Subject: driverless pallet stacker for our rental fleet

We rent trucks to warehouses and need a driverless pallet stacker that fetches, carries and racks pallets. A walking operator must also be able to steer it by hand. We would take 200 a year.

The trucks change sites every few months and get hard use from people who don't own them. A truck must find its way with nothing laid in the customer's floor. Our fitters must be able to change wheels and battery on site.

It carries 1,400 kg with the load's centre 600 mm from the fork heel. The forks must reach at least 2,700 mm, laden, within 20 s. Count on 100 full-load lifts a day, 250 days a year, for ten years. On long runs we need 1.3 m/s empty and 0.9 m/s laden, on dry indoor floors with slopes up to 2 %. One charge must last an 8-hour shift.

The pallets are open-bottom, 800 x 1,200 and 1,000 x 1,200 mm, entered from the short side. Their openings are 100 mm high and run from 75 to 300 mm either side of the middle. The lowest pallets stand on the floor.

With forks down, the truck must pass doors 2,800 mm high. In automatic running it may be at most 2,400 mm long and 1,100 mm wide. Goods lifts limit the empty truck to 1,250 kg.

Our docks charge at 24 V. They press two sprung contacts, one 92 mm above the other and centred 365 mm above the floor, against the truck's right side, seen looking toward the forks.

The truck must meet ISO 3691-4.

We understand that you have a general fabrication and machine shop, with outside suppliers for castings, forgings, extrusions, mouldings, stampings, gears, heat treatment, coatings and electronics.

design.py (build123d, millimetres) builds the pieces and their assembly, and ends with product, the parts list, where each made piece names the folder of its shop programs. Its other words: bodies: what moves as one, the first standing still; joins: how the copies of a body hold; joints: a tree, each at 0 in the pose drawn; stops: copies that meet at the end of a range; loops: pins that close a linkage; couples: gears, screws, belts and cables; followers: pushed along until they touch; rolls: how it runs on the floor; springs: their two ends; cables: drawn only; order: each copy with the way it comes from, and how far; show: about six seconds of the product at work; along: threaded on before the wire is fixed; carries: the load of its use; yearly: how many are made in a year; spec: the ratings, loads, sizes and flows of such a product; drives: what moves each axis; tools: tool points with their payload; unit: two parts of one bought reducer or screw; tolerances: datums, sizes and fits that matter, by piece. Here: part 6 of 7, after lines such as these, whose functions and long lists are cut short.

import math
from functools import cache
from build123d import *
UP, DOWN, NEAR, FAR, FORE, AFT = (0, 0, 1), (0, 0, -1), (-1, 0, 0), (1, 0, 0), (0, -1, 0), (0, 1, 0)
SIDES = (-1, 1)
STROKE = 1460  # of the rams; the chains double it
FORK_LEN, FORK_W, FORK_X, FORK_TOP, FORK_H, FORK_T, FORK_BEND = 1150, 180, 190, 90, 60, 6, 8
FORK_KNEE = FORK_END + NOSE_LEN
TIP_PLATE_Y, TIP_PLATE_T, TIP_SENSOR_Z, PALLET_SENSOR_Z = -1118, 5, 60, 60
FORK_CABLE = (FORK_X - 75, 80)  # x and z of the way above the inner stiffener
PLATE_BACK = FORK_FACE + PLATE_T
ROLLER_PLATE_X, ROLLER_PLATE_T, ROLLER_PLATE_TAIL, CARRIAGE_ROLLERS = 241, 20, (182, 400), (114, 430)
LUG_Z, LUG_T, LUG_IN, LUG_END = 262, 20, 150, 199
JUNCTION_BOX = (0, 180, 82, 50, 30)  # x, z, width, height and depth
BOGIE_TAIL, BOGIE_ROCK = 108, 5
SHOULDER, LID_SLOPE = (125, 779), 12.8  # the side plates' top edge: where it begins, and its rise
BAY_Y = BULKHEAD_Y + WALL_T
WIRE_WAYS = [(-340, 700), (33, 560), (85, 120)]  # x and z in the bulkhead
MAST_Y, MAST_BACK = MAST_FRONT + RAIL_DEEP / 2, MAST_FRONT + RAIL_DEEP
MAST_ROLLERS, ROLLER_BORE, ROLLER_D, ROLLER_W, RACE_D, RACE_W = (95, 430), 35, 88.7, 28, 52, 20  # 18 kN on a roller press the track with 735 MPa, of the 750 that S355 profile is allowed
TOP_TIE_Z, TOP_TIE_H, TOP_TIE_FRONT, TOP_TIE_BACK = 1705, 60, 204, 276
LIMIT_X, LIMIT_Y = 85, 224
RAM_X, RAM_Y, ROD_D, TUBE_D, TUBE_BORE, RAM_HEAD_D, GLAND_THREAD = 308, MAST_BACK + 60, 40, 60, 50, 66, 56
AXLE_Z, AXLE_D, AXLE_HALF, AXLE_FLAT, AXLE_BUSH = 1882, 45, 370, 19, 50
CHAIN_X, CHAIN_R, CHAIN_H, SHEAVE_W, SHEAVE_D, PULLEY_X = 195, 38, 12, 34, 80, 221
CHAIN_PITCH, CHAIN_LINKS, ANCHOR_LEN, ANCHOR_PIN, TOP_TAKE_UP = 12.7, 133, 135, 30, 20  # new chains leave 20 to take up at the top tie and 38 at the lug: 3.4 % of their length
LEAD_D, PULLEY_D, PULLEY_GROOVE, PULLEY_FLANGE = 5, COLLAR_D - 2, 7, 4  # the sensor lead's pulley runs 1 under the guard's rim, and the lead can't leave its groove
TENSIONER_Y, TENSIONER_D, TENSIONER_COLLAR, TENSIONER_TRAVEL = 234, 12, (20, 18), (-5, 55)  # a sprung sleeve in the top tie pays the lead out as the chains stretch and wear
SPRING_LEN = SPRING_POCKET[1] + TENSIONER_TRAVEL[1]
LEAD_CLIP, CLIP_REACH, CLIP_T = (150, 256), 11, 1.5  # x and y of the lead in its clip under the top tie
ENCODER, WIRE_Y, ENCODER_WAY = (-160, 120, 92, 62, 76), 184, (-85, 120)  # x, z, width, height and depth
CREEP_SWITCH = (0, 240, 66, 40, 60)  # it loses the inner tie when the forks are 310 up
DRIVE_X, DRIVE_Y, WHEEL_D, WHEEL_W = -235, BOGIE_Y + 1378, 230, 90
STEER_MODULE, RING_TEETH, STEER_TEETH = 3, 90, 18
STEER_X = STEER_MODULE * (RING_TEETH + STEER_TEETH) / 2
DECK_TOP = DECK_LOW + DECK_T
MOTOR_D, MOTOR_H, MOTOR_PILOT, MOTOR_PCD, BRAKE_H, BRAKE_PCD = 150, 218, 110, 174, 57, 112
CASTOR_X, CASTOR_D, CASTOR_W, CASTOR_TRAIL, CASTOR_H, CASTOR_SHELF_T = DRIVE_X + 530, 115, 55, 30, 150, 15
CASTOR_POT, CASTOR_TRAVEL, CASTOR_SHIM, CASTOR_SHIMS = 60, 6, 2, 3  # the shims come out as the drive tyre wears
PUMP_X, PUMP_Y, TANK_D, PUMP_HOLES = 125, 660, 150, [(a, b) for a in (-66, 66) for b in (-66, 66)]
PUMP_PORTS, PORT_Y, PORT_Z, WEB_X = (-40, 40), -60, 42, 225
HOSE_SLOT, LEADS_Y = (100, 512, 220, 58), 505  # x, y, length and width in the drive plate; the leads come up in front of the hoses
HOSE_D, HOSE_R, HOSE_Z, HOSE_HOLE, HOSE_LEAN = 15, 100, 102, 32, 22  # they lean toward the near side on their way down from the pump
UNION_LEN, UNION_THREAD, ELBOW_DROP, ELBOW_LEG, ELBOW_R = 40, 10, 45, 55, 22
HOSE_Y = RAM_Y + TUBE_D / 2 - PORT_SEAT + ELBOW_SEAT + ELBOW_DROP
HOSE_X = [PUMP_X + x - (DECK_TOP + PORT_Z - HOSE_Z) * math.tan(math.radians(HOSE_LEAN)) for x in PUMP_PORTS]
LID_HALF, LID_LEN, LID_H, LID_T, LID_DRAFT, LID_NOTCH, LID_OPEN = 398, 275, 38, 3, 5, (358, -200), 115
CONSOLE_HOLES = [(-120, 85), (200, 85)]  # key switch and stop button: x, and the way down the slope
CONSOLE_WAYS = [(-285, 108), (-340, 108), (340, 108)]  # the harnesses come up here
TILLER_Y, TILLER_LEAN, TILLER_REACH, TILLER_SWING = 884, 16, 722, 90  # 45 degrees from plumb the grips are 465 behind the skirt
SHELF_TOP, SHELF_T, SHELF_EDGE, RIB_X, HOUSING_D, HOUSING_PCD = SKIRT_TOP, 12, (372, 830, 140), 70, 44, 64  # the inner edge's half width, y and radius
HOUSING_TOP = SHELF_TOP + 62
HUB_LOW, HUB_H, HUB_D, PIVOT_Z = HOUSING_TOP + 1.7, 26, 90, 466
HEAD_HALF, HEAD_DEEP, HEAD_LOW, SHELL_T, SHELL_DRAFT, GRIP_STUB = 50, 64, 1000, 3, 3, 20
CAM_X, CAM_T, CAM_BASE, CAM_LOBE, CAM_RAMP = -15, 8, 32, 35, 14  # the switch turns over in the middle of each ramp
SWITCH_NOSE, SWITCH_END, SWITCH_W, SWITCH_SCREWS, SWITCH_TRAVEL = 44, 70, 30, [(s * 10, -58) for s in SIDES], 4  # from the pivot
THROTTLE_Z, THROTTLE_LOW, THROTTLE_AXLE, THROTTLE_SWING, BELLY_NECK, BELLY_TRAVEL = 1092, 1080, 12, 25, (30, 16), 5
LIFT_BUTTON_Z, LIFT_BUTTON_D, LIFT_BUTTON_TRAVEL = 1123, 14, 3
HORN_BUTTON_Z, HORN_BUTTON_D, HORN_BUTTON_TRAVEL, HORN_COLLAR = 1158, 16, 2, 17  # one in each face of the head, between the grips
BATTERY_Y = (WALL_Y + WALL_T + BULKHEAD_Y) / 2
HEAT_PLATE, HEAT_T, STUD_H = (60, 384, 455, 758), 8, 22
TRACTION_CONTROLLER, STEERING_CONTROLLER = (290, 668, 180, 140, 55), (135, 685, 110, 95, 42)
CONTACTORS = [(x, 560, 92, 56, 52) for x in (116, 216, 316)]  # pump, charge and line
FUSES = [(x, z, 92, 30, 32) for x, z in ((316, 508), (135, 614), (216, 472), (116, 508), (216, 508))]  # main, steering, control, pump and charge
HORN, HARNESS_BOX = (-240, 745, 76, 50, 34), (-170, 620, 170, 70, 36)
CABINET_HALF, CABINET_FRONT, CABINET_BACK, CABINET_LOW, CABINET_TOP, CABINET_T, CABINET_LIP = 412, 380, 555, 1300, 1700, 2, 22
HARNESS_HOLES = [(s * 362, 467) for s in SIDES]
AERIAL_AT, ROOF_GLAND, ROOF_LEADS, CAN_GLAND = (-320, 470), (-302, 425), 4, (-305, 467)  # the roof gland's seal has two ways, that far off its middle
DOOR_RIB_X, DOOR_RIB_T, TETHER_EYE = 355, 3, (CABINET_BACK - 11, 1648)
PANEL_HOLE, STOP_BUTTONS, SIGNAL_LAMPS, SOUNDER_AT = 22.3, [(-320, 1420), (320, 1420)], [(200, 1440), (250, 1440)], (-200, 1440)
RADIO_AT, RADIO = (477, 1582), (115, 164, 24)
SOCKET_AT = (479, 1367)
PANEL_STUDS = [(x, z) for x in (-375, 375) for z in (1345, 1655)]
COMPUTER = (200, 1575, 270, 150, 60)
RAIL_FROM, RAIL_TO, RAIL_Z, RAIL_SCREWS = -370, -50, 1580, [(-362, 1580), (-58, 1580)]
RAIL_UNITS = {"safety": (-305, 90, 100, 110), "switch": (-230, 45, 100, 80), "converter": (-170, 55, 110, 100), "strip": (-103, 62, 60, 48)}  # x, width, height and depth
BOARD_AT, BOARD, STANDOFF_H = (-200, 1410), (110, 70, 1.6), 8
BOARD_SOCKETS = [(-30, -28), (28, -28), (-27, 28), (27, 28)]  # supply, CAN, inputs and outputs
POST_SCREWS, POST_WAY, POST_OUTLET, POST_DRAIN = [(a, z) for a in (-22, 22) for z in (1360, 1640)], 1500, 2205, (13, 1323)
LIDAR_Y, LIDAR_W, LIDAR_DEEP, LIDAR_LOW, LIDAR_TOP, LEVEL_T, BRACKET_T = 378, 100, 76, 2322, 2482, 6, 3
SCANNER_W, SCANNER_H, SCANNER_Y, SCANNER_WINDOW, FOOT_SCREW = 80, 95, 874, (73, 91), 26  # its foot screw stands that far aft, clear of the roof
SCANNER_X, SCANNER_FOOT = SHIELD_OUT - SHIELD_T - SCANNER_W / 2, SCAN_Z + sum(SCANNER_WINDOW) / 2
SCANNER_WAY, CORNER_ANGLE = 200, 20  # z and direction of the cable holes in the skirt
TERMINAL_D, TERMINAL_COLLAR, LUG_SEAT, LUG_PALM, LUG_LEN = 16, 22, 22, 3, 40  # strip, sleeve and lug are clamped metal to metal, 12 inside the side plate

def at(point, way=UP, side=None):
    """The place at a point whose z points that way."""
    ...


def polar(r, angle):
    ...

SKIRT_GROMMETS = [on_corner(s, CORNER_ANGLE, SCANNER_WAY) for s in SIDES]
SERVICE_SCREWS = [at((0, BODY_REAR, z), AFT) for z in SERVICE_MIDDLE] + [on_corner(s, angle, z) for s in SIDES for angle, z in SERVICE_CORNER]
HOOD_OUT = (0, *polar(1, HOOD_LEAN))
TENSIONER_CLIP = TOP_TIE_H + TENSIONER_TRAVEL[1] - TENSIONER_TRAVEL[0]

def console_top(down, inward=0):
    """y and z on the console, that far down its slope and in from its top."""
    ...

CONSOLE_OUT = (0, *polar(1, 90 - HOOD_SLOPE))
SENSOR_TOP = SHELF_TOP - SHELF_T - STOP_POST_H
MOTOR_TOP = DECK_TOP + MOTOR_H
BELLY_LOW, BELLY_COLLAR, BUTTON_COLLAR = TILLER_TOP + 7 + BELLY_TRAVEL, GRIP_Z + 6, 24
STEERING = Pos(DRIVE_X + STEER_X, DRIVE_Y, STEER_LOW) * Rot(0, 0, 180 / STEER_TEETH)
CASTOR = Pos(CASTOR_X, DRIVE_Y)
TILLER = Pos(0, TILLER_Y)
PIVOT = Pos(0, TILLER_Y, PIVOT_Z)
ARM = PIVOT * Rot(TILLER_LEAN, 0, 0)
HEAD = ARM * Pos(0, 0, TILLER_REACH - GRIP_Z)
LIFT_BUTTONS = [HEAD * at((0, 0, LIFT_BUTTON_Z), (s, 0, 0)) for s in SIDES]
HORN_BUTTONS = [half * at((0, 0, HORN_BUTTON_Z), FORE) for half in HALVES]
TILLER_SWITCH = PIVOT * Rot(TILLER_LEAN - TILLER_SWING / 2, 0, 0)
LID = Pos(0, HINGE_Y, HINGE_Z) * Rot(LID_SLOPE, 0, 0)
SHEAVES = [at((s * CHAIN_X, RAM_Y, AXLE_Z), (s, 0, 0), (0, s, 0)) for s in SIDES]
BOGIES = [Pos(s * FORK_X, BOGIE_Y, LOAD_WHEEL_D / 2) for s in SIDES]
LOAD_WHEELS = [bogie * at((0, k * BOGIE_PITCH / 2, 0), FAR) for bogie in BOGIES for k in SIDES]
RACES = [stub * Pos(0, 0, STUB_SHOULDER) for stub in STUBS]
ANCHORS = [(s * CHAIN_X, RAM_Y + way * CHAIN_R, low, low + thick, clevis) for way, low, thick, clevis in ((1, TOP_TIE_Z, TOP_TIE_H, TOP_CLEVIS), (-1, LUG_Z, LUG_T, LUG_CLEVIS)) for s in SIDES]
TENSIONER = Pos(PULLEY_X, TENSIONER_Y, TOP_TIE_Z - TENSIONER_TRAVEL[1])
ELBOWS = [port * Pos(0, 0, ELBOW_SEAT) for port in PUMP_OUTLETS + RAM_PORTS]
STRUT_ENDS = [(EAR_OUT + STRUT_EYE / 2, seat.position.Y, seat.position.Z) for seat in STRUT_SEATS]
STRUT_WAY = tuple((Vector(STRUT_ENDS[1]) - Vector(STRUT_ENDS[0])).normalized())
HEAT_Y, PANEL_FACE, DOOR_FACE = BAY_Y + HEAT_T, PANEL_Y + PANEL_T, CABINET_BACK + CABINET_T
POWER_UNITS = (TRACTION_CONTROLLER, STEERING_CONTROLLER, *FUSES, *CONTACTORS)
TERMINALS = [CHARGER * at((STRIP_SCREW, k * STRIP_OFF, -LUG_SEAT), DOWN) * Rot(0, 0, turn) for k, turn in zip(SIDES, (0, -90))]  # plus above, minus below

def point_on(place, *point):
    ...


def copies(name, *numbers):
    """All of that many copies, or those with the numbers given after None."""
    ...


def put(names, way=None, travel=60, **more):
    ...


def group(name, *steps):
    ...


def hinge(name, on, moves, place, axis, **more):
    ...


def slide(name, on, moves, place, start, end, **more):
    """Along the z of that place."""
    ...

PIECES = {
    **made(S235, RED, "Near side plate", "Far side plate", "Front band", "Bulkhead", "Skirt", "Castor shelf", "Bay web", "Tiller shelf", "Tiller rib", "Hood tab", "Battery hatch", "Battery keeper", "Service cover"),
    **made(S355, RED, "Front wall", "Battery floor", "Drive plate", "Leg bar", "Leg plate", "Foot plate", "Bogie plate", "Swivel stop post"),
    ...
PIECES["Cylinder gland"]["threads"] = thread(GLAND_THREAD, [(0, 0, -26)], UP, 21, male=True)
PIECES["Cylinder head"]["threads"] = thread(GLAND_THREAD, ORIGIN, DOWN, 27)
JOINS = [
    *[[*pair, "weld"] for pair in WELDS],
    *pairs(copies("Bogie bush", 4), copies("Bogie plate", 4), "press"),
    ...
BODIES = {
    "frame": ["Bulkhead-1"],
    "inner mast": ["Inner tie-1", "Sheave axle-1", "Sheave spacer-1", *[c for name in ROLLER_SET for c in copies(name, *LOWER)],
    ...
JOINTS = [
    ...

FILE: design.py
    hinge("steering pinion", "frame", "steering pinion", STEERING, UP),
    slide("mast lift", "frame", "inner mast", Pos(0, MAST_Y, MAST_ROLLERS[0]), 0, STROKE),
    slide("fork lift", "inner mast", "carriage", Pos(0, MAST_Y, CARRIAGE_ROLLERS[0]), 0, STROKE),
    *[hinge(f"sheave {k + 1}", "inner mast", f"sheave {k + 1}", place, FAR) for k, place in enumerate(SHEAVES)],
    hinge("cable pulley", "inner mast", "cable pulley", (PULLEY_X, RAM_Y, AXLE_Z), FAR),
    slide("tensioner", "frame", "tensioner", TENSIONER * Pos(0, 0, SPRING_LEN), *TENSIONER_TRAVEL, holds_by="load"),  # the sensor lead's pull holds it against its spring
    *[hinge(f"mast roller {k + 1}", "inner mast" if k < 4 else "carriage", f"mast roller {k + 1}", place, FAR) for k, place in enumerate(RACES)],
    slide("castor spring", "frame", "castor plunger", CASTOR * Pos(0, 0, CASTOR_H), 0, CASTOR_TRAVEL, holds_by="load"),
    hinge("castor swivel", "castor plunger", "castor fork", CASTOR * Pos(0, 0, CASTOR_H - 22), UP),
    hinge("castor wheel", "castor fork", "castor wheel", CASTOR * Pos(0, CASTOR_TRAIL, CASTOR_D / 2), FAR),
    *[hinge(f"bogie {k + 1}", "frame", f"bogie {k + 1}", place, FAR, range=[-BOGIE_ROCK, BOGIE_ROCK]) for k, place in enumerate(BOGIES)],
    *[hinge(f"load wheel {k + 1}", f"bogie {k // 2 + 1}", f"load wheel {k + 1}", place, FAR) for k, place in enumerate(LOAD_WHEELS)],
    hinge("tiller swivel", "frame", "tiller hub", TILLER * Pos(0, 0, HOUSING_TOP), UP, range=[-90, 90]),
    hinge("tiller", "tiller hub", "tiller", PIVOT, NEAR, range=[0, TILLER_SWING], holds_by="hand"),  # let go, the gas spring stands it against its upper stop
    hinge("gas spring eye", "tiller hub", "gas spring rod", STRUT_ENDS[0], FAR),
    slide("gas spring", "gas spring rod", "gas spring tube", at(STRUT_ENDS[1], STRUT_WAY), -55, 0),
    slide("tiller switch", "tiller hub", "tiller switch plunger", TILLER_SWITCH * at((CAM_X, 0, -SWITCH_NOSE), DOWN), -0.5, SWITCH_TRAVEL),
    hinge("butterfly", "tiller", "butterfly", HEAD * Pos(0, 0, THROTTLE_Z), FAR, range=[-THROTTLE_SWING, THROTTLE_SWING], holds_by="hand"),
    slide("belly button", "tiller", "belly button", HEAD * at((0, 0, BELLY_COLLAR), DOWN), 0, BELLY_TRAVEL, holds_by="hand"),
    *[slide(f"lift button {k + 1}", "tiller", f"lift button {k + 1}", place * at((0, 0, HEAD_HALF), DOWN), 0, LIFT_BUTTON_TRAVEL, holds_by="hand") for k, place in enumerate(LIFT_BUTTONS)],
    *[slide(f"horn button {k + 1}", "tiller", f"horn button {k + 1}", place * at((0, 0, HEAD_DEEP / 2), DOWN), 0, HORN_BUTTON_TRAVEL, holds_by="hand") for k, place in enumerate(HORN_BUTTONS)],
    hinge("lid", "frame", "lid", LID, NEAR, range=[0, LID_OPEN], holds_by="hand"),
]


def cable(d, finish, *corners, body="frame", radius=None):
    """A lead along straight runs between corners, bent to that radius, or to three diameters, where there is room; a name among them changes the body."""
    stops = []
    for corner in corners:
        if isinstance(corner, str):
            body = corner
        else:
            stops.append((body, Vector(corner)))
    runs = [b[1] - a[1] for a, b in zip(stops, stops[1:])]
    through = [(*stops[0], runs[0])]
    for k, (before, after) in enumerate(zip(runs, runs[1:])):
        body, here = stops[k + 1]
        room = min(before.length * (0.49 if k else 0.9), after.length * (0.49 if k + 2 < len(runs) else 0.9))
        back = min((radius or 3.2 * d) * math.tan(math.radians(before.get_angle(after) / 2)), room)
        through += [(body, here - before.normalized() * back, before), (body, here + after.normalized() * back, after)] if back > 1 else [(body, here, after)]
    through.append((*stops[-1], runs[-1]))
    return {"d": d, "finish": finish, "through": [[body, [round(v, 1) for v in point], [round(v, 3) for v in way.normalized()]] for body, point, way in through]}


def over_sheave(line, x, down):
    """Runs a line that has come up behind the mast head over the sheave at x, and on down in front of it."""
    arc = [["inner mast", [x, RAM_Y + y, AXLE_Z + z], [0, -z / CHAIN_R, y / CHAIN_R]] for y, z in ((CHAIN_R, 0), (0, CHAIN_R), (-CHAIN_R, 0))]
    return {**line, "through": line["through"] + arc + down["through"]}


def stud(unit, k, count=2):
    """The tip of a power unit's terminal stud, counted from the near side."""
    return unit[0] + (k - (count + 1) / 2) * (unit[2] - 28) / count, HEAT_Y + unit[4] + STUD_H - 2, unit[1]


def link(d, finish, start, end, y):
    """A lead between two terminals that face aft, laid out at y."""
    return cable(d, finish, start, (start[0], y, start[2]), (end[0], y, end[2]), end)


def drop(d, finish, start, end, z):
    """A lead between two plugs that face up or down, laid out at z."""
    return cable(d, finish, start, (*start[:2], z), (*end[:2], z), end)


def box_plug(k, top=False):
    """The k-th plug under or on the harness box; some take several leads."""
    return HARNESS_BOX[0] + 18 * (k - 4), BAY_Y + 20, HARNESS_BOX[1] + (1 if top else -1) * HARNESS_BOX[3] / 2


def to_box(d, k, z, *corners):
    """A lead that ends in a plug under the harness box, laid out at z."""
    x, y, _ = box_plug(k)
    return cable(d, SHEATH, *corners, (x, corners[-1][1], z), (x, y, z), box_plug(k))


def from_stern(d, k, x, z, *corners):
    """A lead that runs forward at x between gear case and tank, and up through the hose slot to the harness box."""
    low = corners[-1][2]
    return to_box(d, k, z, *corners, (x, 770, low), (x, LEADS_Y, low), (x, LEADS_Y, z))


def rail_plug(name, k, top=False):
    """A plug under or on a unit on the rail, k ways from its middle."""
    x, _, high, _ = RAIL_UNITS[name]
    return x + 8 * k, PANEL_FACE + 22, RAIL_Z + (1 if top else -1) * high / 2


def to_rail(d, finish, name, k, z, *corners):
    """A lead that ends under a unit on the rail, laid out at z."""
    x, y, _ = rail_plug(name, k)
    return cable(d, finish, *corners, (x, corners[-1][1], z), (x, y, z), rail_plug(name, k))


PLUS, MINUS, SHEATH, PHASE, DATA = "red rubber", "black rubber", "black rubber", "#e07818 rubber", "#2f7d46 rubber"
TRACTION, STEERER, PUMP_CONTACTOR, CHARGE_CONTACTOR, LINE_CONTACTOR = TRACTION_CONTROLLER, STEERING_CONTROLLER, *CONTACTORS
MAIN_FUSE, STEERING_FUSE, CONTROL_FUSE, PUMP_FUSE, CHARGE_FUSE = FUSES
BATTERY_PLUG = [(WIRE_WAYS[1][0] + k * 9, BATTERY_Y + 20, WIRE_WAYS[1][1]) for k in SIDES]
PUMP_STUDS = [(PUMP_X + k * 22, PUMP_Y - 30, DECK_TOP + 286) for k in SIDES]
MOTOR_STUDS = [(DRIVE_X + x, DRIVE_Y - MOTOR_D / 2 - 11, MOTOR_TOP + 4) for x in (-25, 0, 25)]
LUG_ENDS = [[point_on(place, 0, y, 6) for y in (LUG_LEN, LUG_LEN + 42)] for place in TERMINALS]
CONSOLE_PASSES = [(x, *console_top(down)) for x, down in CONSOLE_WAYS]
SWITCH_ENDS = [(x, *console_top(down, 47)) for x, down in CONSOLE_HOLES]
DOOR_ENDS = [(x, DOOR_FACE - deep, z) for places, deep in ((STOP_BUTTONS, 47), (SIGNAL_LAMPS + [SOUNDER_AT], 40)) for x, z in places]
BOARD_PLUGS = [(BOARD_AT[0] + u, PANEL_FACE + STANDOFF_H + BOARD[2], BOARD_AT[1] - v) for u, v in BOARD_SOCKETS]
COMPUTER_PLUGS = [(COMPUTER[0] + u, PANEL_FACE + 22, COMPUTER[1] - COMPUTER[3] / 2) for u in (-90, -60, -30)]
SKIRT_WAYS = [[(s * (SCANNER_X - 22), SCANNER_Y - SCANNER_W / 2, SCANNER_WAY), point_on(place, 0, 0, 24), point_on(place, 0, 0, -28)] for s, place in zip(SIDES, SKIRT_GROMMETS)]
HUB_TOP = HUB_LOW + HUB_H
ANCHOR_PINS = [(x, y, clevis + ANCHOR_PIN) for x, y, _, _, clevis in ANCHORS]
HOSE_ENDS = [point_on(place, ELBOW_LEG, 0, ELBOW_DROP) for place in ELBOWS]
CLIP_Z, LOOP_Z = TOP_TIE_Z - CLIP_T - LEAD_D / 2, 1560
GEARMOTOR_PLUGS = [(DRIVE_X + STEER_X, DRIVE_Y - 46, DECK_TOP + z) for z in (120, 200)]
BOX_FACE = PLATE_BACK + JUNCTION_BOX[4] / 2

# Supply rails
#   Battery rail: 24 V lithium iron phosphate, 240 Ah, 320 A plug, 70 mm2, 300 A main fuse. The 400 A line contactor feeds the traction controller
#     (115 A rated; 275 A at the motor, for seconds), by 35 mm2 and a 200 A fuse the pump contactor (160 A), and by 6 mm2 and a 40 A fuse the steering controller.
#     The controller holds travel to creep speed while the pump runs, so the battery gives 240 A at most. The charge contactor joins the strips to the
#     main fuse, by 35 mm2 and a 150 A fuse, only when docked (125 A). Leads end in crimped lugs under the studs' nuts, which aren't drawn
#   Control rail: 24 V, 2.5 mm2, from the main fuse through a 20 A fuse to the harness box, its 10 A fuses and the key switch; its return goes to B-.
#   Cabinet rail: 24 V, 10 A, isolated, from the DC converter through the fused terminal strip.
# Loads and their drivers
#   Traction motor: U, V, W from the traction controller; encoder and thermistor, brake coil (1.3 A), lowering valve (1.5 A), horn and the
#     three contactor coils reach that controller's inputs and outputs through the harness box and the logic loom. Its safe torque off has a lead of its own.
#   Steering gearmotor and its absolute encoder: steering controller. Pump motor: pump contactor.
#   Tiller throttle, angle sensor and switch, height encoder (CAN), creep switch, key switch, console stop button and both safety scanners: harness box, then the near harness.
#   Horn buttons: by the throttle's lead to an input of the traction controller, which sounds the horn with the tiller in any place.
#   Safety controller, two channels
#     Normal stop (a scanner's field; by hand, the tiller out of its drive zone): the traction controller brakes by the motor while the truck still steers. At rest the
#       brake is set, and the enable lead takes the motor's torque off. The line contactor stays in, so that pump, lowering valve and steering keep their supply:
#       the lift buttons work with the tiller upright.
#     Emergency stop (a stop button, the key off, or the encoder showing that a normal stop is too slow): line contactor, brake coil and lowering valve drop at once.
#     From the motor's encoder and the steering angle it picks the scanners' fields, and holds the truck to 1.0 m/s laden (pallet sensor), and to 0.3 m/s
#       where the scanners can't see its way (forks first, and steered by more than 45 degrees) and with the forks raised (creep switch). The mast limit switch drops the pump contactor through it.
#   Fork tip sensors and pallet sensor: inputs of the IO board; signal lamps and sounder: its outputs; CAN to the navigation computer.
#   Lidar, radio, display and service socket: terminal strip and Ethernet switch, then the navigation computer.
# Clips and ties hold the leads to the plates and inside the forks; they aren't drawn
CABLES = [
    *[over_sheave({"d": CHAIN_H, "finish": "blackened steel", "through": [["frame", list(fixed), list(UP)]]}, fixed[0], {"through": [["carriage", list(moving), list(DOWN)]]})
      for fixed, moving in zip(ANCHOR_PINS[:2], ANCHOR_PINS[2:])],  # leaf chains BL 446, 12 x 24, drawn round
    *[cable(HOSE_D, SHEATH, pump, (x, pump[1], HOSE_Z), (x, HOSE_Y, HOSE_Z), ram, radius=HOSE_R) for pump, x, ram in zip(HOSE_ENDS, HOSE_X, HOSE_ENDS[2:])],  # hoses DN8, 350 bar
    cable(1.5, "steel", (ENCODER[0], WIRE_Y, ENCODER[1] + ENCODER[3] / 2 + 6), "carriage", (ENCODER[0], WIRE_Y, LUG_Z)),  # the height encoder's draw wire

    link(15, PLUS, BATTERY_PLUG[1], stud(MAIN_FUSE, 2), 594), link(15, MINUS, BATTERY_PLUG[0], stud(TRACTION, 2, 5), 586),
    link(15, PLUS, stud(MAIN_FUSE, 1), stud(LINE_CONTACTOR, 2), 576), link(15, PLUS, stud(LINE_CONTACTOR, 1), stud(TRACTION, 1, 5), 580),
    link(12, PLUS, stud(MAIN_FUSE, 1), stud(CHARGE_FUSE, 2), 558), link(12, PLUS, stud(CHARGE_FUSE, 1), stud(CHARGE_CONTACTOR, 2), 572),
    link(12, PLUS, stud(LINE_CONTACTOR, 1), stud(PUMP_FUSE, 2), 580), link(12, PLUS, stud(PUMP_FUSE, 1), stud(PUMP_CONTACTOR, 2), 572),
    link(6, PLUS, stud(TRACTION, 1, 5), stud(STEERING_FUSE, 2), 566), link(6, PLUS, stud(STEERING_FUSE, 1), stud(STEERER, 5, 5), 554), link(6, PLUS, stud(LINE_CONTACTOR, 2), stud(CONTROL_FUSE, 1), 562),
    link(6, MINUS, stud(TRACTION, 2, 5), stud(STEERER, 4, 5), 568),
    cable(12, PLUS, stud(PUMP_CONTACTOR, 1), (PUMP_STUDS[0][0], 576, 560), (PUMP_STUDS[0][0], 576, 716), (*PUMP_STUDS[0][:2], 716), PUMP_STUDS[0]),
    cable(12, MINUS, stud(TRACTION, 2, 5), (258, 590, 668), (215, 610, 716), (*PUMP_STUDS[1][:2], 716), PUMP_STUDS[1]),
    *[cable(12, PHASE, start, (start[0], 580, start[2]), (start[0], 574 - 13 * k, 722), (end[0], 574 - 13 * k, 722), end)
      for k, (start, end) in enumerate(zip([stud(TRACTION, n, 5) for n in (3, 4, 5)], MOTOR_STUDS))],
    cable(12, PLUS, *LUG_ENDS[0], (-340, 345, 700), (-340, 530, 700), (40, 530, 703), (72, 566, 590), (stud(CHARGE_CONTACTOR, 1)[0], 572, 580), stud(CHARGE_CONTACTOR, 1)),
    cable(12, MINUS, *LUG_ENDS[1], (-360, 420, 660), (-60, 400, 660), (-60, BATTERY_Y, 558), (-2, BATTERY_Y, 558)),
    cable(8, PHASE, stud(STEERER, 2, 5), (119, 558, 685), (30, 556, 508), (GEARMOTOR_PLUGS[0][0], 556, GEARMOTOR_PLUGS[0][2]), GEARMOTOR_PLUGS[0]),
    cable(6, DATA, stud(STEERER, 1, 5), (102, 552, 685), (30, 560, 588), (GEARMOTOR_PLUGS[1][0], 560, GEARMOTOR_PLUGS[1][2]), GEARMOTOR_PLUGS[1]),

    cable(10, SHEATH, box_plug(7, True), (-116, 482, 745), (280, 500, 770), (280, 500, 738)),  # logic loom
    cable(5, SHEATH, box_plug(6, True), (-134, 482, 728), (30, 512, 742), (245, 512, 756), (245, 512, 738)),  # enable lead, two channels
    cable(6, SHEATH, box_plug(6, True), (-134, 482, 760), (140, 495, 760), (140, 495, 732.5)),
    cable(4, SHEATH, box_plug(1, True), (-224, 482, 720)),  # horn
    to_box(5, 7, 412, stud(CONTROL_FUSE, 2), (stud(CONTROL_FUSE, 2)[0], 546, CONTROL_FUSE[1]), (stud(CONTROL_FUSE, 2)[0], 546, 412)),  # control rail
    cable(5, MINUS, stud(STEERER, 4, 5), (stud(STEERER, 4, 5)[0], 550, 685), (140, 545, 742), (-152, 500, 742), (*box_plug(5, True)[:2], 700), box_plug(5, True)),  # and its return
    *[to_box(4, 6, 534, (x, 486 + 7 * k, z - high / 2), (x, 486 + 7 * k, z - high / 2 - 4), (40, 486 + 7 * k, z - high / 2 - 4)) for k, (x, z, _, high, _) in enumerate(CONTACTORS)],  # coils
    to_box(5, 5, 470, (PUMP_X + 110, PUMP_Y, DECK_TOP + PORT_Z), (262, PUMP_Y, DECK_TOP + PORT_Z), (262, 556, 470)),  # lowering valve
    to_box(6, 2, 540, (DRIVE_X, DRIVE_Y - MOTOR_D / 2 - 22, MOTOR_TOP - 28), (DRIVE_X, 525, MOTOR_TOP - 28), (DRIVE_X, 525, 540)),  # motor encoder and thermistor
    to_box(5, 1, 552, (DRIVE_X - 64, DRIVE_Y, MOTOR_TOP + 38), (-335, DRIVE_Y, MOTOR_TOP + 38), (-335, 515, 552)),  # brake
    *[to_box(5, 4, 440 + 2 * k, *start, (ENCODER_WAY[0] + k, 205, 120), (ENCODER_WAY[0] + k, 400, 120), (WIRE_WAYS[2][0] - k, 400, 120), (WIRE_WAYS[2][0] - k, LEADS_Y, 120),
             (125 + k, LEADS_Y, 220), (125 + k, LEADS_Y, 440 + 2 * k))
      for k, start in ((-3, [(ENCODER[0] + 33, 205, 120)]), (3, [(0, 205, CREEP_SWITCH[1] - CREEP_SWITCH[3] / 2), (0, 205, 120)]))],  # height encoder and creep switch
    from_stern(6, 3, 30, 452, *SKIRT_WAYS[0], (*SKIRT_WAYS[0][-1][:2], 270), (-320, 850, 270), (-200, 890, 270), (-90, 820, 270), (10, 810, SCANNER_WAY)),  # scanners; the near one's lead passes over the drive wheel's way out
    from_stern(6, 3, 40, 460, *SKIRT_WAYS[1], (70, 800, SCANNER_WAY)),
    from_stern(5, 6, 22, 520, (14, TILLER_Y - 17, SENSOR_TOP - 10), (22, 830, SENSOR_TOP - 10)),  # tiller angle sensor
    from_stern(5, 7, 14, 530, "tiller", point_on(HEAD, 8, 0, THROTTLE_LOW), point_on(ARM, 8, 0, 80), point_on(ARM, 8, 13.2, 30), point_on(ARM, 8, 13.2, -22),
               "tiller hub", (2.2, TILLER_Y, HUB_TOP + 14), (2.2, TILLER_Y, SHELF_TOP), "frame", (2.2, TILLER_Y, 212)),  # throttle
    from_stern(4, 7, 8, 540, "tiller hub", point_on(TILLER_SWITCH, CAM_X + 8, 8, -54), point_on(TILLER_SWITCH, 2, 8, -54), (-2.6, TILLER_Y, HUB_TOP + 10), (-2.6, TILLER_Y, SHELF_TOP), "frame", (-2.6, TILLER_Y, 188)),  # tiller switch
    *[cable(5, SHEATH, end, (end[0], end[1] - 3, 724), (end[0] - 30 - 120 * k, 516, 724), (*box_plug(5 - k, True)[:2], 715), box_plug(5 - k, True)) for k, end in enumerate(SWITCH_ENDS)],

    *[cable(12, SHEATH, start, (*start[:2], 690), (start[0], 532, 705), (s * 340, 545, 720), way, (s * 372, 578, 870), (s * 372, 578, 1150), (x, y, 1225), (x, y, 1350), (end[0], y, 1480), (*end[:2], 1480), end)
      for s, start, way, (x, y), end in zip(SIDES, (box_plug(2, True), box_plug(3, True)), CONSOLE_PASSES[1:], HARNESS_HOLES, (rail_plug("safety", -4), rail_plug("converter", 1)))],  # harnesses
    cable(4, DATA, box_plug(1, True), (-224, 482, 690), (-285, 545, 725), CONSOLE_PASSES[0], (-282, 578, 870), (-305, 578, 1160), (*CAN_GLAND, 1250), (*CAN_GLAND, 1340), (-100, 440, 1340), (COMPUTER_PLUGS[2][0], 410, 1440), COMPUTER_PLUGS[2]),  # CAN
    drop(6, PLUS, rail_plug("converter", 0, True), rail_plug("strip", -2, True), 1660), drop(5, PLUS, rail_plug("strip", 0, True), rail_plug("safety", 4, True), 1675),
    drop(5, PLUS, rail_plug("strip", 2, True), rail_plug("switch", 0, True), 1668), drop(6, PLUS, rail_plug("strip", 3), COMPUTER_PLUGS[0], 1470),
    drop(6, DATA, rail_plug("switch", 2), COMPUTER_PLUGS[1], 1460), drop(6, DATA, rail_plug("switch", -2), rail_plug("safety", 4), 1505),
    to_rail(5, PLUS, "strip", -3, 1490, BOARD_PLUGS[0], (BOARD_PLUGS[0][0], 440, BOARD_PLUGS[0][2]), (BOARD_PLUGS[0][0], 440, 1490)),
    cable(5, DATA, BOARD_PLUGS[1], (BOARD_PLUGS[1][0], 430, BOARD_PLUGS[1][2]), (COMPUTER_PLUGS[2][0], 420, 1450), COMPUTER_PLUGS[2]),
    *[link(4, SHEATH, BOARD_PLUGS[3], end, 470 + 6 * k) for k, end in enumerate(DOOR_ENDS[2:])],
    *[to_rail(5, SHEATH, "safety", k, 1495, end, (end[0], 488, end[2]), (end[0], 488, 1495)) for k, end in enumerate(DOOR_ENDS[:2])],
    to_rail(6, DATA, "switch", 1, 1488, (-60, DOOR_FACE - 36, 1488), (-60, 495, 1488)), to_rail(5, PLUS, "strip", 1, 1515, (-30, DOOR_FACE - 36, 1515), (-30, 480, 1515)),  # display
    to_rail(6, DATA, "switch", -1, 1470, (18 - CABINET_HALF, *RADIO_AT), (-372, *RADIO_AT), (-372, RADIO_AT[0], 1470)),
    to_rail(4, PLUS, "strip", 2, 1480, (18 - CABINET_HALF, RADIO_AT[0] - 5, RADIO_AT[1]), (-380, RADIO_AT[0] - 5, RADIO_AT[1]), (-380, RADIO_AT[0] - 10, 1480)),  # radio
    cable(3, SHEATH, (18 - CABINET_HALF, RADIO_AT[0], RADIO_AT[1] + 4), (-375, 474, RADIO_AT[1] + 4), (-375, 472, 1660), (*AERIAL_AT, 1660), (*AERIAL_AT, CABINET_TOP - 20)),
    to_rail(6, DATA, "switch", 0, 1455, (26 - CABINET_HALF, *SOCKET_AT), (-290, *SOCKET_AT), (-290, 460, 1455)),
    *[to_rail(6, SHEATH, name, k, 1500 + 4 * s, (x, LIDAR_Y - 18, LIDAR_LOW - 14), (x, LIDAR_Y - 18, 2288), (-30 + 6 * s, 442, 2288), (-42 + 6 * s, 442, 2240),
              (-66 + 3 * s, 360 + 3 * s, POST_OUTLET), (6 * s, 360 + 3 * s, POST_OUTLET), (3.2 * s, 356, POST_WAY), (3.2 * s, 440, POST_WAY))
      for s, x, name, k in ((-1, -36, "strip", -1), (1, 36, "switch", 2))],  # lidar
    cable(6, SHEATH, (LIMIT_X, LIMIT_Y + 12, TOP_TIE_Z - 7), (LIMIT_X, 300, TOP_TIE_Z - 7), (20, 322, 1660), (-80, 328, 1590), (-190, 365, 1575), (-335, 366, 1675), (-335, 372, 1748), (ROOF_GLAND[0] - ROOF_LEADS, ROOF_GLAND[1], 1760),
          (ROOF_GLAND[0] - ROOF_LEADS, ROOF_GLAND[1], 1660), rail_plug("safety", -1, True)),
    # The sensor lead is drag-chain cable, 5 x 0.34 mm2, good for bends of 5 diameters; the pulley bends it to 7.6. It hangs slack between its clip and the tensioner
    over_sheave(cable(LEAD_D, SHEATH, BOARD_PLUGS[2], (BOARD_PLUGS[2][0], 440, BOARD_PLUGS[2][2]), (-376, 440, 1385), (-376, 440, 1655), (ROOF_GLAND[0] + ROOF_LEADS, ROOF_GLAND[1], 1665), (ROOF_GLAND[0] + ROOF_LEADS, ROOF_GLAND[1], 1750),
                      (-215, 306, 1762), (-165, 268, 1776), (-140, 244, 1780), (-35, 239, 1838), (45, 239, 1835), (LEAD_CLIP[0], 254, 1778), (LEAD_CLIP[0], 310, 1770), (LEAD_CLIP[0], 310, CLIP_Z), (LEAD_CLIP[0], 222, CLIP_Z),
                      (LEAD_CLIP[0], TENSIONER_Y, LOOP_Z), "tensioner", (PULLEY_X, TENSIONER_Y, LOOP_Z), point_on(TENSIONER, 0, 0, TENSIONER_CLIP + 5), radius=5 * LEAD_D), PULLEY_X,
                cable(LEAD_D, SHEATH, (PULLEY_X, RAM_Y - CHAIN_R, 380), (PULLEY_X, RAM_Y - CHAIN_R, 236), (PULLEY_X, 90, 236), (60, 80, 240), (JUNCTION_BOX[0], BOX_FACE, 245),
                      (JUNCTION_BOX[0], BOX_FACE, JUNCTION_BOX[1] + JUNCTION_BOX[3] / 2), body="carriage")),
    *[cable(4, SHEATH, (JUNCTION_BOX[0] + 12 * s, BOX_FACE, JUNCTION_BOX[1] - JUNCTION_BOX[3] / 2), (JUNCTION_BOX[0] + 12 * s, BOX_FACE, 125), (s * 80, 104, FORK_CABLE[1]), (s * FORK_CABLE[0], 104, FORK_CABLE[1]),
            (s * FORK_CABLE[0], FORK_KNEE + 15, FORK_CABLE[1]), (s * (FORK_X - 45), -1016, FORK_CABLE[1]), (s * FORK_X, TIP_PLATE_Y + 60, TIP_SENSOR_Z), (s * FORK_X, TIP_PLATE_Y + 30, TIP_SENSOR_Z), body="carriage") for s in SIDES],
    cable(4, SHEATH, (JUNCTION_BOX[0], BOX_FACE, JUNCTION_BOX[1] - JUNCTION_BOX[3] / 2), (JUNCTION_BOX[0], BOX_FACE, 120), (0, 71, PALLET_SENSOR_Z + 28), (0, 71, PALLET_SENSOR_Z), (0, PLATE_BACK + 20, PALLET_SENSOR_Z), body="carriage"),
    *[cable(2, "steel", (s * DOOR_RIB_X, *TETHER_EYE), (s * 372, 470, 1600), (s * PANEL_STUDS[-1][0], PANEL_FACE + 6, PANEL_STUDS[-1][1])) for s in SIDES],  # the door's tethers
]


def both(name, count, travel=60, inward=False):
    """Two steps: the first half of the copies from the near side, the others from the far side."""
    names, ways = copies(name, count), (FAR, NEAR) if inward else (NEAR, FAR)
    return [put(names[: count // 2], ways[0], travel), put(names[count // 2:], ways[1], travel)]


def load_wheel_steps(k):
    first, second = [put([f"Load bearing inner ring-{n}", f"Load bearing outer ring-{n}"], way, 20) for n, way in ((2 * k - 1, FAR), (2 * k, NEAR))]
    return group(f"load wheel {k}", put(f"Load wheel-{k}"), first, put(f"Bearing spacer-{k}", NEAR, 50), second)

def bogie_steps(k):
    wheels = 2 * k - 1, 2 * k
    return [*[load_wheel_steps(n) for n in wheels],
            group(f"bogie {k}", put(f"Bogie plate-{wheels[0]}"), put(copies("Wheel axle", None, *wheels), FAR, 15), put([f"Wheel spacer-{2 * n}" for n in wheels], FAR, 100),
                  *[put(f"@load wheel {n}", FAR, 100) for n in wheels], put([f"Wheel spacer-{2 * n - 1}" for n in wheels], FAR, 25), put(f"Bogie plate-{wheels[1]}", FAR, 15),
                  put(copies("Axle set screw, thread lock", None, *range(4 * k - 3, 4 * k + 1)), UP, 30),
                  put(f"Bogie bush-{wheels[0]}", NEAR, 15), put(f"Bogie bush-{wheels[1]}", FAR, 15)),
            put(f"@bogie {k}", FORE, 220), put(f"Bogie pin-{wheels[0]}", NEAR, 30), put(f"Bogie pin-{wheels[1]}", FAR, 30), put(copies("Bogie set screw, thread lock", None, *wheels), UP, 35)]


def ram_steps(k):
    return [group(f"plunger {k}", put(f"Piston rod-{k}"), put(f"Piston-{k}", DOWN, 15), put(f"Piston screw, thread lock-{k}", DOWN)),
            group(f"gland {k}", put(f"Cylinder gland-{k}"), put(f"Gland O-ring-{k}", DOWN, 12), put(f"Rod seal-{k}", UP, 25), put(f"Rod wiper-{k}", UP, 12)),
            group(f"ram {k}", put(f"Cylinder tube-{k}"), put(f"Cylinder foot-{k}", DOWN, 15), put(f"Cylinder head-{k}", UP, 15), put(f"@plunger {k}", UP, 1600), put(f"@gland {k}", UP, 100),
                  put(f"Bleed seal-{k}", AFT, 10), put(f"Bleed screw-{k}", AFT, 15)),
            put(f"@ram {k}", UP, 800), put(f"Hose burst valve-{k}", path=[[0, 50, 0], [0, 0, -120]]), put(f"Hose elbow-{k + 2}", path=[[0, 15, 0], [0, 0, -120]])]


def roller_steps(first):
    return [step for way, pair in ((NEAR, (1, 2)), (FAR, (3, 4))) for step in (
        put([f"Roller stub-{first + n}" for n in pair], way, 15), *[put([f"Mast roller race-{first + n}", f"Mast roller-{first + n}"], way, 30) for n in pair],
        put([f"Stub circlip-{first + n}" for n in pair], way, 10), put([f"Plug shim-{first + n}" for n in pair], way, 20), put([f"Wear plug-{first + n}" for n in pair], way, 15))]


def scanner_steps(k, way, shield):
    return [group(f"scanner {k}", put(shield), put(f"Scanner shelf-{k}", UP, 30), put(f"Scanner roof-{k}", UP, 20), put(f"Safety scanner-{k}", AFT, 90),
                  put(f"Scanner foot screw-{k}", UP, 20), put(f"Scanner side screw-{k}", way, 20)),
            put(f"@scanner {k}", way, 100), put(copies("Shield screw", None, 3 * k - 2, 3 * k - 1, 3 * k), way, 20)]


CHASSIS_STEPS = [
    put("Bulkhead-1"), put(copies("Leg bar", 4), FORE, 30), put(copies("Leg plate", None, 1, 3), DOWN, 20), put(copies("Leg plate", None, 2, 4), UP, 90), put("Front wall-1", UP, 150), put("Battery floor-1", UP, 720),
    *both("Foot plate", 2), put(copies("Mast cheek", 2), FORE, 220), put("Front band-1", FORE, 20), put("Drive plate-1", AFT, 30), put("Castor shelf-1", AFT, 30), put("Bay web-1", FAR, 180), put(copies("Battery keeper", 2), NEAR, 80),
    put("Near side plate-1", NEAR, 30), put("Far side plate-1", FAR, 30), put("Skirt-1", AFT, 30),
    put("Tiller shelf-1", path=[[0, 0, 15], [0, 250, 0]]), put(copies("Tiller rib", 2), DOWN, 270), put(copies("Swivel stop post", 2), DOWN, 20), put(copies("Hood tab", 2), UP, 30), put("Rating plate-1", FORE, 10),
    put(copies("Bulkhead grommet", 3) + copies("Hose grommet", 2), AFT, 20), put(copies("Leg grommet", 4), FAR, 25), put("Wall grommet-1", FORE, 20), *[put(f"Skirt grommet-{k + 1}", place.z_axis.direction, 20) for k, place in enumerate(SKIRT_GROMMETS)],
    *bogie_steps(1), *bogie_steps(2),
    put(copies("Castor shim", None, 3), DOWN, 160), put(copies("Castor shim", None, 2), DOWN, 160), put(copies("Castor shim", None, 1), DOWN, 160),
    put(["Castor plate-1", "Castor plunger-1", "Castor fork-1", "Castor wheel-1"], DOWN, 270), put(copies("Castor screw, thread lock", 4), DOWN, 160),
]
DRIVE_STEPS = [
    group("side cover", put("Side cover-1"), put("Side cover O-ring-1", NEAR, 30), put("Cup shim-1", NEAR, 25)),
    group("bevel pinion", put("Bevel pinion-1"), put("Bevel shim-1", UP, 100)),
    group("cartridge", put("Bearing cartridge-1"), put(["Bevel bearing cup-1", "Bevel bearing cone-1"], DOWN, 20), put("@bevel pinion", DOWN, 100), put("Bevel spacer-1", UP, 90), put("Bevel shim-2", UP, 50),
          put(["Bevel bearing cup-2", "Bevel bearing cone-2"], UP, 50)),
    group("drive unit", put("Gear case-1"), put("Wheel shaft seal-1", NEAR, 15), put(["Wheel bearing cup-1", "Wheel bearing cone-1"], FAR, 140), put("Wheel shaft-1", NEAR, 140), put("Shaft spacer-1", FAR, 120), put("Crown shim-1", FAR, 90),
          *[put(f"Crown key-{k}", path=[[0, 10 * s, 0], [90, 0, 0]]) for k, s in ((1, 1), (2, -1))], put("Crown wheel-1", FAR, 90), put(["Wheel bearing cup-2", "Wheel bearing cone-2"], FAR, 35),
          put("Wheel shaft washer-1", FAR, 20), put("Wheel shaft screw, thread lock-1", FAR, 35), put("@side cover", FAR, 40), put(copies("Side cover screw", 6), FAR, 30), put(copies("Oil plug", 2), FAR, 20),
          put("@cartridge", UP, 150), put(copies("Cartridge screw, thread lock", 4), UP, 70), *[put(f"Spur key-{k}", path=[[10 * s, 0, 0], [0, 0, 50]]) for k, s in ((1, 1), (2, -1))],
          put("Spur wheel-1", UP, 50), put("Spur washer-1", UP, 20), put("Spur screw, thread lock-1", UP, 40),
          put(copies("Case dowel", 2), UP, 15), put("Case cover-1", UP, 20), put(copies("Case cover screw", 8), UP, 30), put("Breather plug-1", UP, 15), put("Ring gear-1", UP, 15), put("Motor shaft seal-1", UP, 15), put(["Slewing inner ring-1", "Slewing outer ring-1"], UP, 15),
          put(copies("Ring gear screw, thread lock", 12), UP, 70), put(["Drive wheel-1", "Drive tyre-1"], NEAR, 100), put(copies("Wheel bolt", 5), NEAR, 30)),
    put("@drive unit", DOWN, 380), put(copies("Slewing screw", 12), UP, 50),
    group("steering motor", put(["Steering gearmotor-1", "Steering output shaft-1"]), put("Steering key-1", (*polar(1, 180 / STEER_TEETH), 0), 40), put("Steering pinion-1", DOWN, 50), put("Steering washer-1", DOWN, 10),
          put("Steering screw, thread lock-1", DOWN, 25)),
    put("@steering motor", UP, 585), put(copies("Gearmotor screw", 4), path=[[0, 0, 215], [0, 250, 0]]),
    group("traction motor", put(["Traction motor-1", "Traction motor rotor-1"]), put("Seal race-1", DOWN, 100), put("Pinion key-1", FAR, 20), put("Motor pinion-1", DOWN, 40),
          put("Pinion washer-1", DOWN, 10), put("Pinion screw, thread lock-1", DOWN, 20), put("Brake key-1", FAR, 20), put(["Brake body-1", "Brake disc-1"], UP, 40), put(copies("Brake screw", 3), UP, 80)),
    put("@traction motor", UP, 640), put(copies("Motor screw", 4), UP, 35),
]
POWER_STEPS = [
    group("power panel", put("Heat plate-1"), put(["Traction controller-1", "Steering controller-1", "Main fuse-1", "Steering fuse-1", "Control fuse-1", "Pump fuse-1", "Charge fuse-1", "Pump contactor-1", "Charge contactor-1", "Line contactor-1"], AFT, 20),
          put(copies("Power unit screw, thread lock", 2 * len(POWER_UNITS)), AFT, 80)),
    put("@power panel", AFT, 300), put(copies("Heat plate screw", 4), AFT, 30), put(["Horn-1", "Harness box-1"], path=[[0, 10, 0], [0, 0, 300]]), put(copies("Bulkhead screw", 4), AFT, 45),
    put("Pump unit-1", UP, 800), put(copies("Pump screw", 4), UP, 35), put(copies("Hose union", 2), FORE, 20),
    *[put(f"Hose elbow-{k}", path=[[0, -12, 0], [0, 0, 16], [-160, 0, 0]]) for k in (2, 1)],
    put("Height encoder-1", FORE, 30), put(copies("Mast sensor screw", 2), FORE, 100),
    put("Carriage prop-1", FORE, 30), put(copies("Prop screw", 2), FORE, 60),
    put("Charging block-1", NEAR, 20), put(copies("Block washer", 2), NEAR, 20), put(copies("Block screw", 2), NEAR, 40), put(copies("Charging strip", 2), NEAR, 10), put(copies("Terminal sleeve", 2), FAR, 50),
    put(copies("Strip screw", 2) + copies("Terminal screw", 2), NEAR, 75), *[put(copies(name, 2), FAR, 30) for name in ("Terminal lug", "Terminal spring washer", "Terminal nut")],
    put("Battery-1", FAR, 800), put(copies("Battery screw", 2), UP, 30), put("Battery hatch-1", FAR, 20), put(copies("Hatch screw", 4), FAR, 20),
]
MAST_STEPS = [
    *ram_steps(1), *ram_steps(2),
    group("outer mast", put("Near outer rail-1"), put(["Mast tie-1", "Mast tie-2", "Top tie-1"], AFT, 20), put("Far outer rail-1", FORE, 20), put("Lifting eye-1", UP, 20), *both("Head cheek", 2, 20),
          put(copies("Guard strap", 2), UP, 20), put(copies("Guard strap", None, 3, 4), DOWN, 20)),
    put("@outer mast", FORE, 1150), put(copies("Tie washer", 8), FORE, 10), put(copies("Tie bolt", 8), FORE, 40), put(copies("Cheek shim", 4), FORE, 120), *both("Cheek screw, thread lock", 4, 35), *both("Cheek dowel", 4, 35),
    put("Creep switch-1", FORE, 30), put(copies("Mast sensor screw", None, 3, 4), FORE, 80), put(copies("Cylinder clamp", 2), UP, 120), *both("Clamp bolt", 4, 30),
    put("Mast limit switch-1", DOWN, 20), put(copies("Limit switch screw", 2), DOWN, 30),
    put(copies("Anchor nut", None, 1, 4), UP, 20), put(copies("Chain anchor", 2), UP, 130), put(copies("Anchor nut", None, 2, 5), DOWN, 45), put(copies("Anchor nut", None, 3, 6), DOWN, 30),
    group("tensioner", put("Tensioner sleeve-1"), put("Sensor cable gland-1", DOWN, 15), put("Tensioner spring-1", UP, 130)), put("@tensioner", DOWN, 80), put("Tensioner clip-1", FORE, 20),
    put("Lead clip-1", DOWN, 20), put("Lead clip screw-1", DOWN, 20),
    group("inner mast", put("Inner tie-1"), put(copies("Inner rail", 2), FORE, 20), put(copies("Head plate", 2), AFT, 20), *roller_steps(0)),
    put("@inner mast", UP, 1900),
    group("carriage", put("Carriage plate-1"), put("Carriage hoop-1", UP, 20), put(copies("Fork stiffener", 4), FORE, 20), put(copies("Fork", 2), UP, 70), put(copies("Fork lip", 2), FORE, 20),
          put(copies("Heel gusset", 2), AFT, 20), put(copies("Roller plate", 2), AFT, 20), put(copies("Chain lug", 2), AFT, 180),
          *roller_steps(4), put(copies("Tip plate", 2), path=[[0, 0, -6], [0, 50, 0], [0, 0, -60]]), put(copies("Tip screw, thread lock", 4), UP, 20), put(copies("Fork tip sensor", 2), FORE, 80), put("Pallet sensor-1", AFT, 40),
          put("Junction box-1", AFT, 20), put(copies("Junction box screw", 2), AFT, 45), put("Sensor cable gland-2", UP, 15),
          put(copies("Anchor nut", None, 7, 10), UP, 20), put(copies("Chain anchor", None, 3, 4), UP, 130), put(copies("Anchor nut", None, 8, 11), DOWN, 85), put(copies("Anchor nut", None, 9, 12), DOWN, 70)),
    put("@carriage", UP, 1900), *both("Carriage stop screw, thread lock", 2, 30, inward=True),
    *[group(f"sheave {k}", put(f"Chain sheave-{k}"), put(f"Sheave bush-{k}", FAR, 40)) for k in (1, 2)],
    *[group(f"collar {k}", put(f"Sheave collar-{k}"), put(f"Sheave guard-{k}", UP, 60)) for k in (1, 2)],
    put(["Sheave spacer-1", "Cable pulley-1"], UP, 100), *[put(f"@{name} {k}", UP, 100) for name in ("sheave", "collar") for k in (1, 2)],
    put("Sheave axle-1", NEAR, 760), put(copies("Cross screw, thread lock", 2), AFT, 80),
    *[step for k in (1, 2) for step in (group(f"rod seat {k}", put(f"Rod seat-{k}"), put(f"Rod washer-{k}", UP, 10)), put(f"@rod seat {k}", AFT))],
    put(copies("Rod screw, thread lock", 2), UP), put("Collar set screw, thread lock-1", FORE, 20), put("Collar set screw, thread lock-2", AFT, 20), *both("Mast buffer", 2, 25),
    put("Mast guard-1", AFT, 30), put(copies("Guard washer", 4), AFT, 10), put(copies("Guard screw", 4), AFT, 20),
]
HEAD_BACK = Vector(0, *polar(1, TILLER_LEAN))
TILLER_STEPS = [
    group("tiller housing", put("Tiller housing-1"), put("Swivel bush-1", DOWN, 25), put("Swivel bush-2", UP, 25)), put("@tiller housing", UP, 20), put(copies("Tiller housing screw", 4), UP, 80),
    group("tiller shaft", put("Tiller shaft-1"), put("Swivel stop pin-1", FORE, 20)), put("@tiller shaft", DOWN, 380),
    put(["Tiller angle sensor-1", "Tiller sensor rotor-1"], DOWN, 30), put(copies("Tiller sensor screw", 2), DOWN, 50),
    group("console", put("Console-1"), put(copies("Console clinch nut", 3), AFT, 10), put(copies("Console grommet", 3), CONSOLE_OUT, 10), put(["Key switch-1", "Emergency stop button-1"], CONSOLE_OUT, 55), put(copies("Panel nut", 2), -Vector(CONSOLE_OUT), 45)),
    put("@console", UP, 100), put(copies("Console screw", 3), FORE, 25),
    put("Hood-1", UP, 450), put(copies("Hood washer", 2), HOOD_OUT, 10), put(copies("Hood screw", 2), HOOD_OUT, 20),
    group("tiller hub", put("Tiller hub-1"), put(copies("Tiller ear", 2), UP, 20), put(copies("Tiller stop pin", 2), NEAR, 70),
          put(["Tiller switch-1", "Tiller switch plunger-1"], FORE, 80), put(copies("Tiller switch screw, thread lock", 2), NEAR, 25)),
    put("@tiller hub", UP, 40), put("Hub set screw, thread lock-1", AFT, 40),
    group("tiller", put("Tiller arm-1"), put("Tiller sleeve-1", FAR, 55), put("Tiller cam-1", NEAR, 30), put("Spring boss-1", FAR, 20), *both("Tiller bush", 2, 15), put("Tiller shell-1", -HEAD_BACK, 40),
          put(["Throttle unit-1", "Throttle butterfly-1", "Belly button-1", *copies("Lift button", 2), *copies("Horn button", 2)], HEAD_BACK, 40), put(copies("Tiller grip", 2), HEAD_BACK, 40), put("Tiller shell-2", HEAD_BACK, 40),
          *[put(copies(name, None, *numbers), way, 45) for name in ("Head washer", "Head screw", "Shell nut", "Shell screw") for numbers, way in (((1, 2, 3), -HEAD_BACK), ((4, 5, 6), HEAD_BACK))]),
    put("@tiller", path=[[0, *polar(120, 50)]]), put("Tiller pin-1", NEAR, 80), put("Pivot clip-1", DOWN, 20),
    put(["Gas spring rod-1", "Gas spring tube-1"], FAR, 30), put(copies("Spring eye washer", 2), FAR, 20), put(copies("Spring screw, thread lock", 2), FAR, 40),
    group("lid", put("Lid-1"), put(copies("Hinge pad", 4), AFT, 10), *[put([f"Fixed hinge leaf-{k}", f"Moving hinge leaf-{k}"], AFT, 20) for k in range(1, 5)],
          *[put(copies(name, 8), path=[[0, -5, 0], [0, 0, -50]]) for name in ("Lid washer", "Lid nut")], put(copies("Lid screw", 8), (0, *polar(1, LID_SLOPE + LID_DRAFT)), 20)),
    put("@lid", path=[[0, 0, 100], [0, 120, 0], [850, 0, 0]]), put(copies("Hinge screw", 8), AFT, 20),
]
CABINET_STEPS = [
    *[step for k, way in ((1, NEAR), (2, FAR)) for step in (group(f"upright {k}", put(f"Upright-{k}"), put(f"Upright pad-{k}", UP, 20), put(f"Upright gusset-{k}", DOWN, 20)), put(f"@upright {k}", way, 100))],
    *both("Upright washer", 4, 10), *both("Upright bolt", 4, 25),
    group("rail", put("DIN rail-1"), put("Ethernet switch-1", NEAR, 170), put("Safety controller-1", NEAR, 120), put("DC converter-1", FAR, 160), put("Terminal strip-1", FAR, 90)),
    group("mounting plate", put("Mounting plate-1"), put("Navigation computer-1", AFT, 20), put(copies("Computer screw", 2), AFT, 70), put("@rail", AFT, 20), put(copies("Rail screw", 2), AFT, 120),
          put(copies("Board standoff", 4), AFT, 10), put("IO board-1", AFT, 20), put(copies("Board screw", 4), AFT, 15)),
    group("post", put("Post-1"), put("Post plate-1", UP, 20), put("Post grommet-1", NEAR, 10)),
    group("cabinet end", put("Near cabinet end-1"), put(copies("Socket clinch nut", 2), FAR, 10)),
    group("cabinet", put("Cabinet shell-1"), put(copies("Floor clinch nut", 8), UP, 10), put(copies("Door clinch nut", 6), FORE, 10), put(copies("Plate stud", 4), FORE, 20), put("@cabinet end", NEAR, 20), put("Far cabinet end-1", FAR, 20),
          put("@mounting plate", AFT, 200), put(copies("Plate nut", 4), AFT, 20), put("@post", FORE, 20), put(copies("Post screw", 4), AFT, 25), put("Cabinet grommet-1", AFT, 20),
          put("Radio-1", NEAR, 25), put(copies("Radio screw", 4), FAR, 15), put("Service socket-1", NEAR, 30), put(copies("Socket screw", 2), NEAR, 10),
          put(copies("Cable gland", 2), DOWN, 15), put(["Roof gland-1", "Aerial-1"], UP, 25), put("CAN gland-1", DOWN, 15), put("Gland nut-1", path=[[0, 0, 25], [0, 130, 0]]),
          put(copies("Panel nut", None, 8, 9), path=[[0, 0, 25], [0, 130, 0]]), put(copies("Panel nut", None, 10, 11), DOWN, 20)),
    put("@cabinet", UP, 100), put(copies("Cabinet screw", 8), DOWN, 25),
    group("door", put("Cabinet door-1"), put(copies("Door rib", 2), FORE, 20), put("Display-1", AFT, 45), put(copies("Display screw", 4), FORE, 45), put([*copies("Emergency stop button", None, 2, 3), *copies("Signal lamp", 2), "Sounder-1"], AFT, 55),
          put(copies("Panel nut", None, *range(3, 8)), FORE, 50)),
    put("@door", path=[[0, 0, 16], [0, 80, 0]]), put(copies("Door screw", 6), AFT, 15),
    put("Levelling plate-1", UP, 20), put(copies("Jacking screw", 4) + copies("Levelling screw", 4), UP, 20), put(copies("Lidar bracket", 2), UP, 20), put(copies("Bracket screw", 4), UP, 20), put("Navigation lidar-1", UP, 120), *both("Lidar screw", 8, 15),
    *scanner_steps(1, NEAR, "Near scanner shield-1"), *scanner_steps(2, FAR, "Far scanner shield-1"),
    put("Service cover-1", AFT, 140), *[put(f"Service cover screw-{k + 1}", place.z_axis.direction, 25) for k, place in enumerate(SERVICE_SCREWS)],
]

product = {
    "name": "Autonomous pallet stacker",
    "yearly": 200,
    "pieces": PIECES,
    "bodies": BODIES,
    "joins": JOINS,
    "joints": JOINTS,
    "stops": [
        {"joint": "mast lift", "at": 0, "between": ["Inner rail-1", "Foot plate-1"]}, {"joint": "mast lift", "at": STROKE, "between": ["Piston-1", "Cylinder gland-1"]},
        {"joint": "fork lift", "at": 0, "between": ["Roller plate-1", "Inner tie-1"]}, {"joint": "fork lift", "at": STROKE, "between": ["Roller plate-1", "Carriage stop screw, thread lock-1"]},  # the chains are set just short of it
        {"joint": "tiller swivel", "at": -90, "between": ["Swivel stop pin-1", "Swivel stop post-1"]}, {"joint": "tiller swivel", "at": 90, "between": ["Swivel stop pin-1", "Swivel stop post-2"]},
        {"joint": "tiller", "at": 0, "between": ["Tiller arm-1", "Tiller stop pin-1"]}, {"joint": "tiller", "at": TILLER_SWING, "between": ["Tiller arm-1", "Tiller stop pin-2"]},
        *[{"joint": joint, "at": end, "between": pair} for joint, ends, pair in (
            ("castor spring", (0, CASTOR_TRAVEL), ["Castor plunger-1", "Castor plate-1"]), ("tiller switch", (-0.5, SWITCH_TRAVEL), ["Tiller switch plunger-1", "Tiller switch-1"]),
            ("butterfly", (-THROTTLE_SWING, THROTTLE_SWING), ["Throttle butterfly-1", "Throttle unit-1"]), ("belly button", (0, BELLY_TRAVEL), ["Belly button-1", "Throttle unit-1"]),
            *[(f"horn button {k}", (0, HORN_BUTTON_TRAVEL), [f"Horn button-{k}", "Throttle unit-1"]) for k in (1, 2)],
            *[(f"lift button {k}", (0, LIFT_BUTTON_TRAVEL), [f"Lift button-{k}", "Throttle unit-1"]) for k in (1, 2)]) for end in ends],
        *[{"joint": f"bogie {k}", "at": s * BOGIE_ROCK, "between": [f"Bogie plate-{2 * k}", f"Leg plate-{2 * k - (s < 0)}"]} for k in (1, 2) for s in SIDES],
        *[{"joint": "tensioner", "at": end, "between": [copy, "Top tie-1"]} for end, copy in zip(TENSIONER_TRAVEL, ("Tensioner clip-1", "Tensioner sleeve-1"))],
        {"joint": "lid", "at": 0, "between": ["Lid-1", "Near side plate-1"]}, *[{"joint": "lid", "at": LID_OPEN, "between": [f"Moving hinge leaf-{k}", f"Fixed hinge leaf-{k}"]} for k in range(1, 5)],
    ],
    "loops": [{"between": ["gas spring tube", "tiller"], "at": list(STRUT_ENDS[1]), "axis": list(FAR)}],
    "springs": [{"copy": "Tensioner spring-1", "from": ["tensioner", list(TENSIONER.position)], "to": ["frame", list(point_on(TENSIONER, 0, 0, SPRING_LEN))]}],
    "followers": [{"joint": "tiller switch", "between": ["Tiller switch plunger-1", "Tiller cam-1"], "toward": -1}],
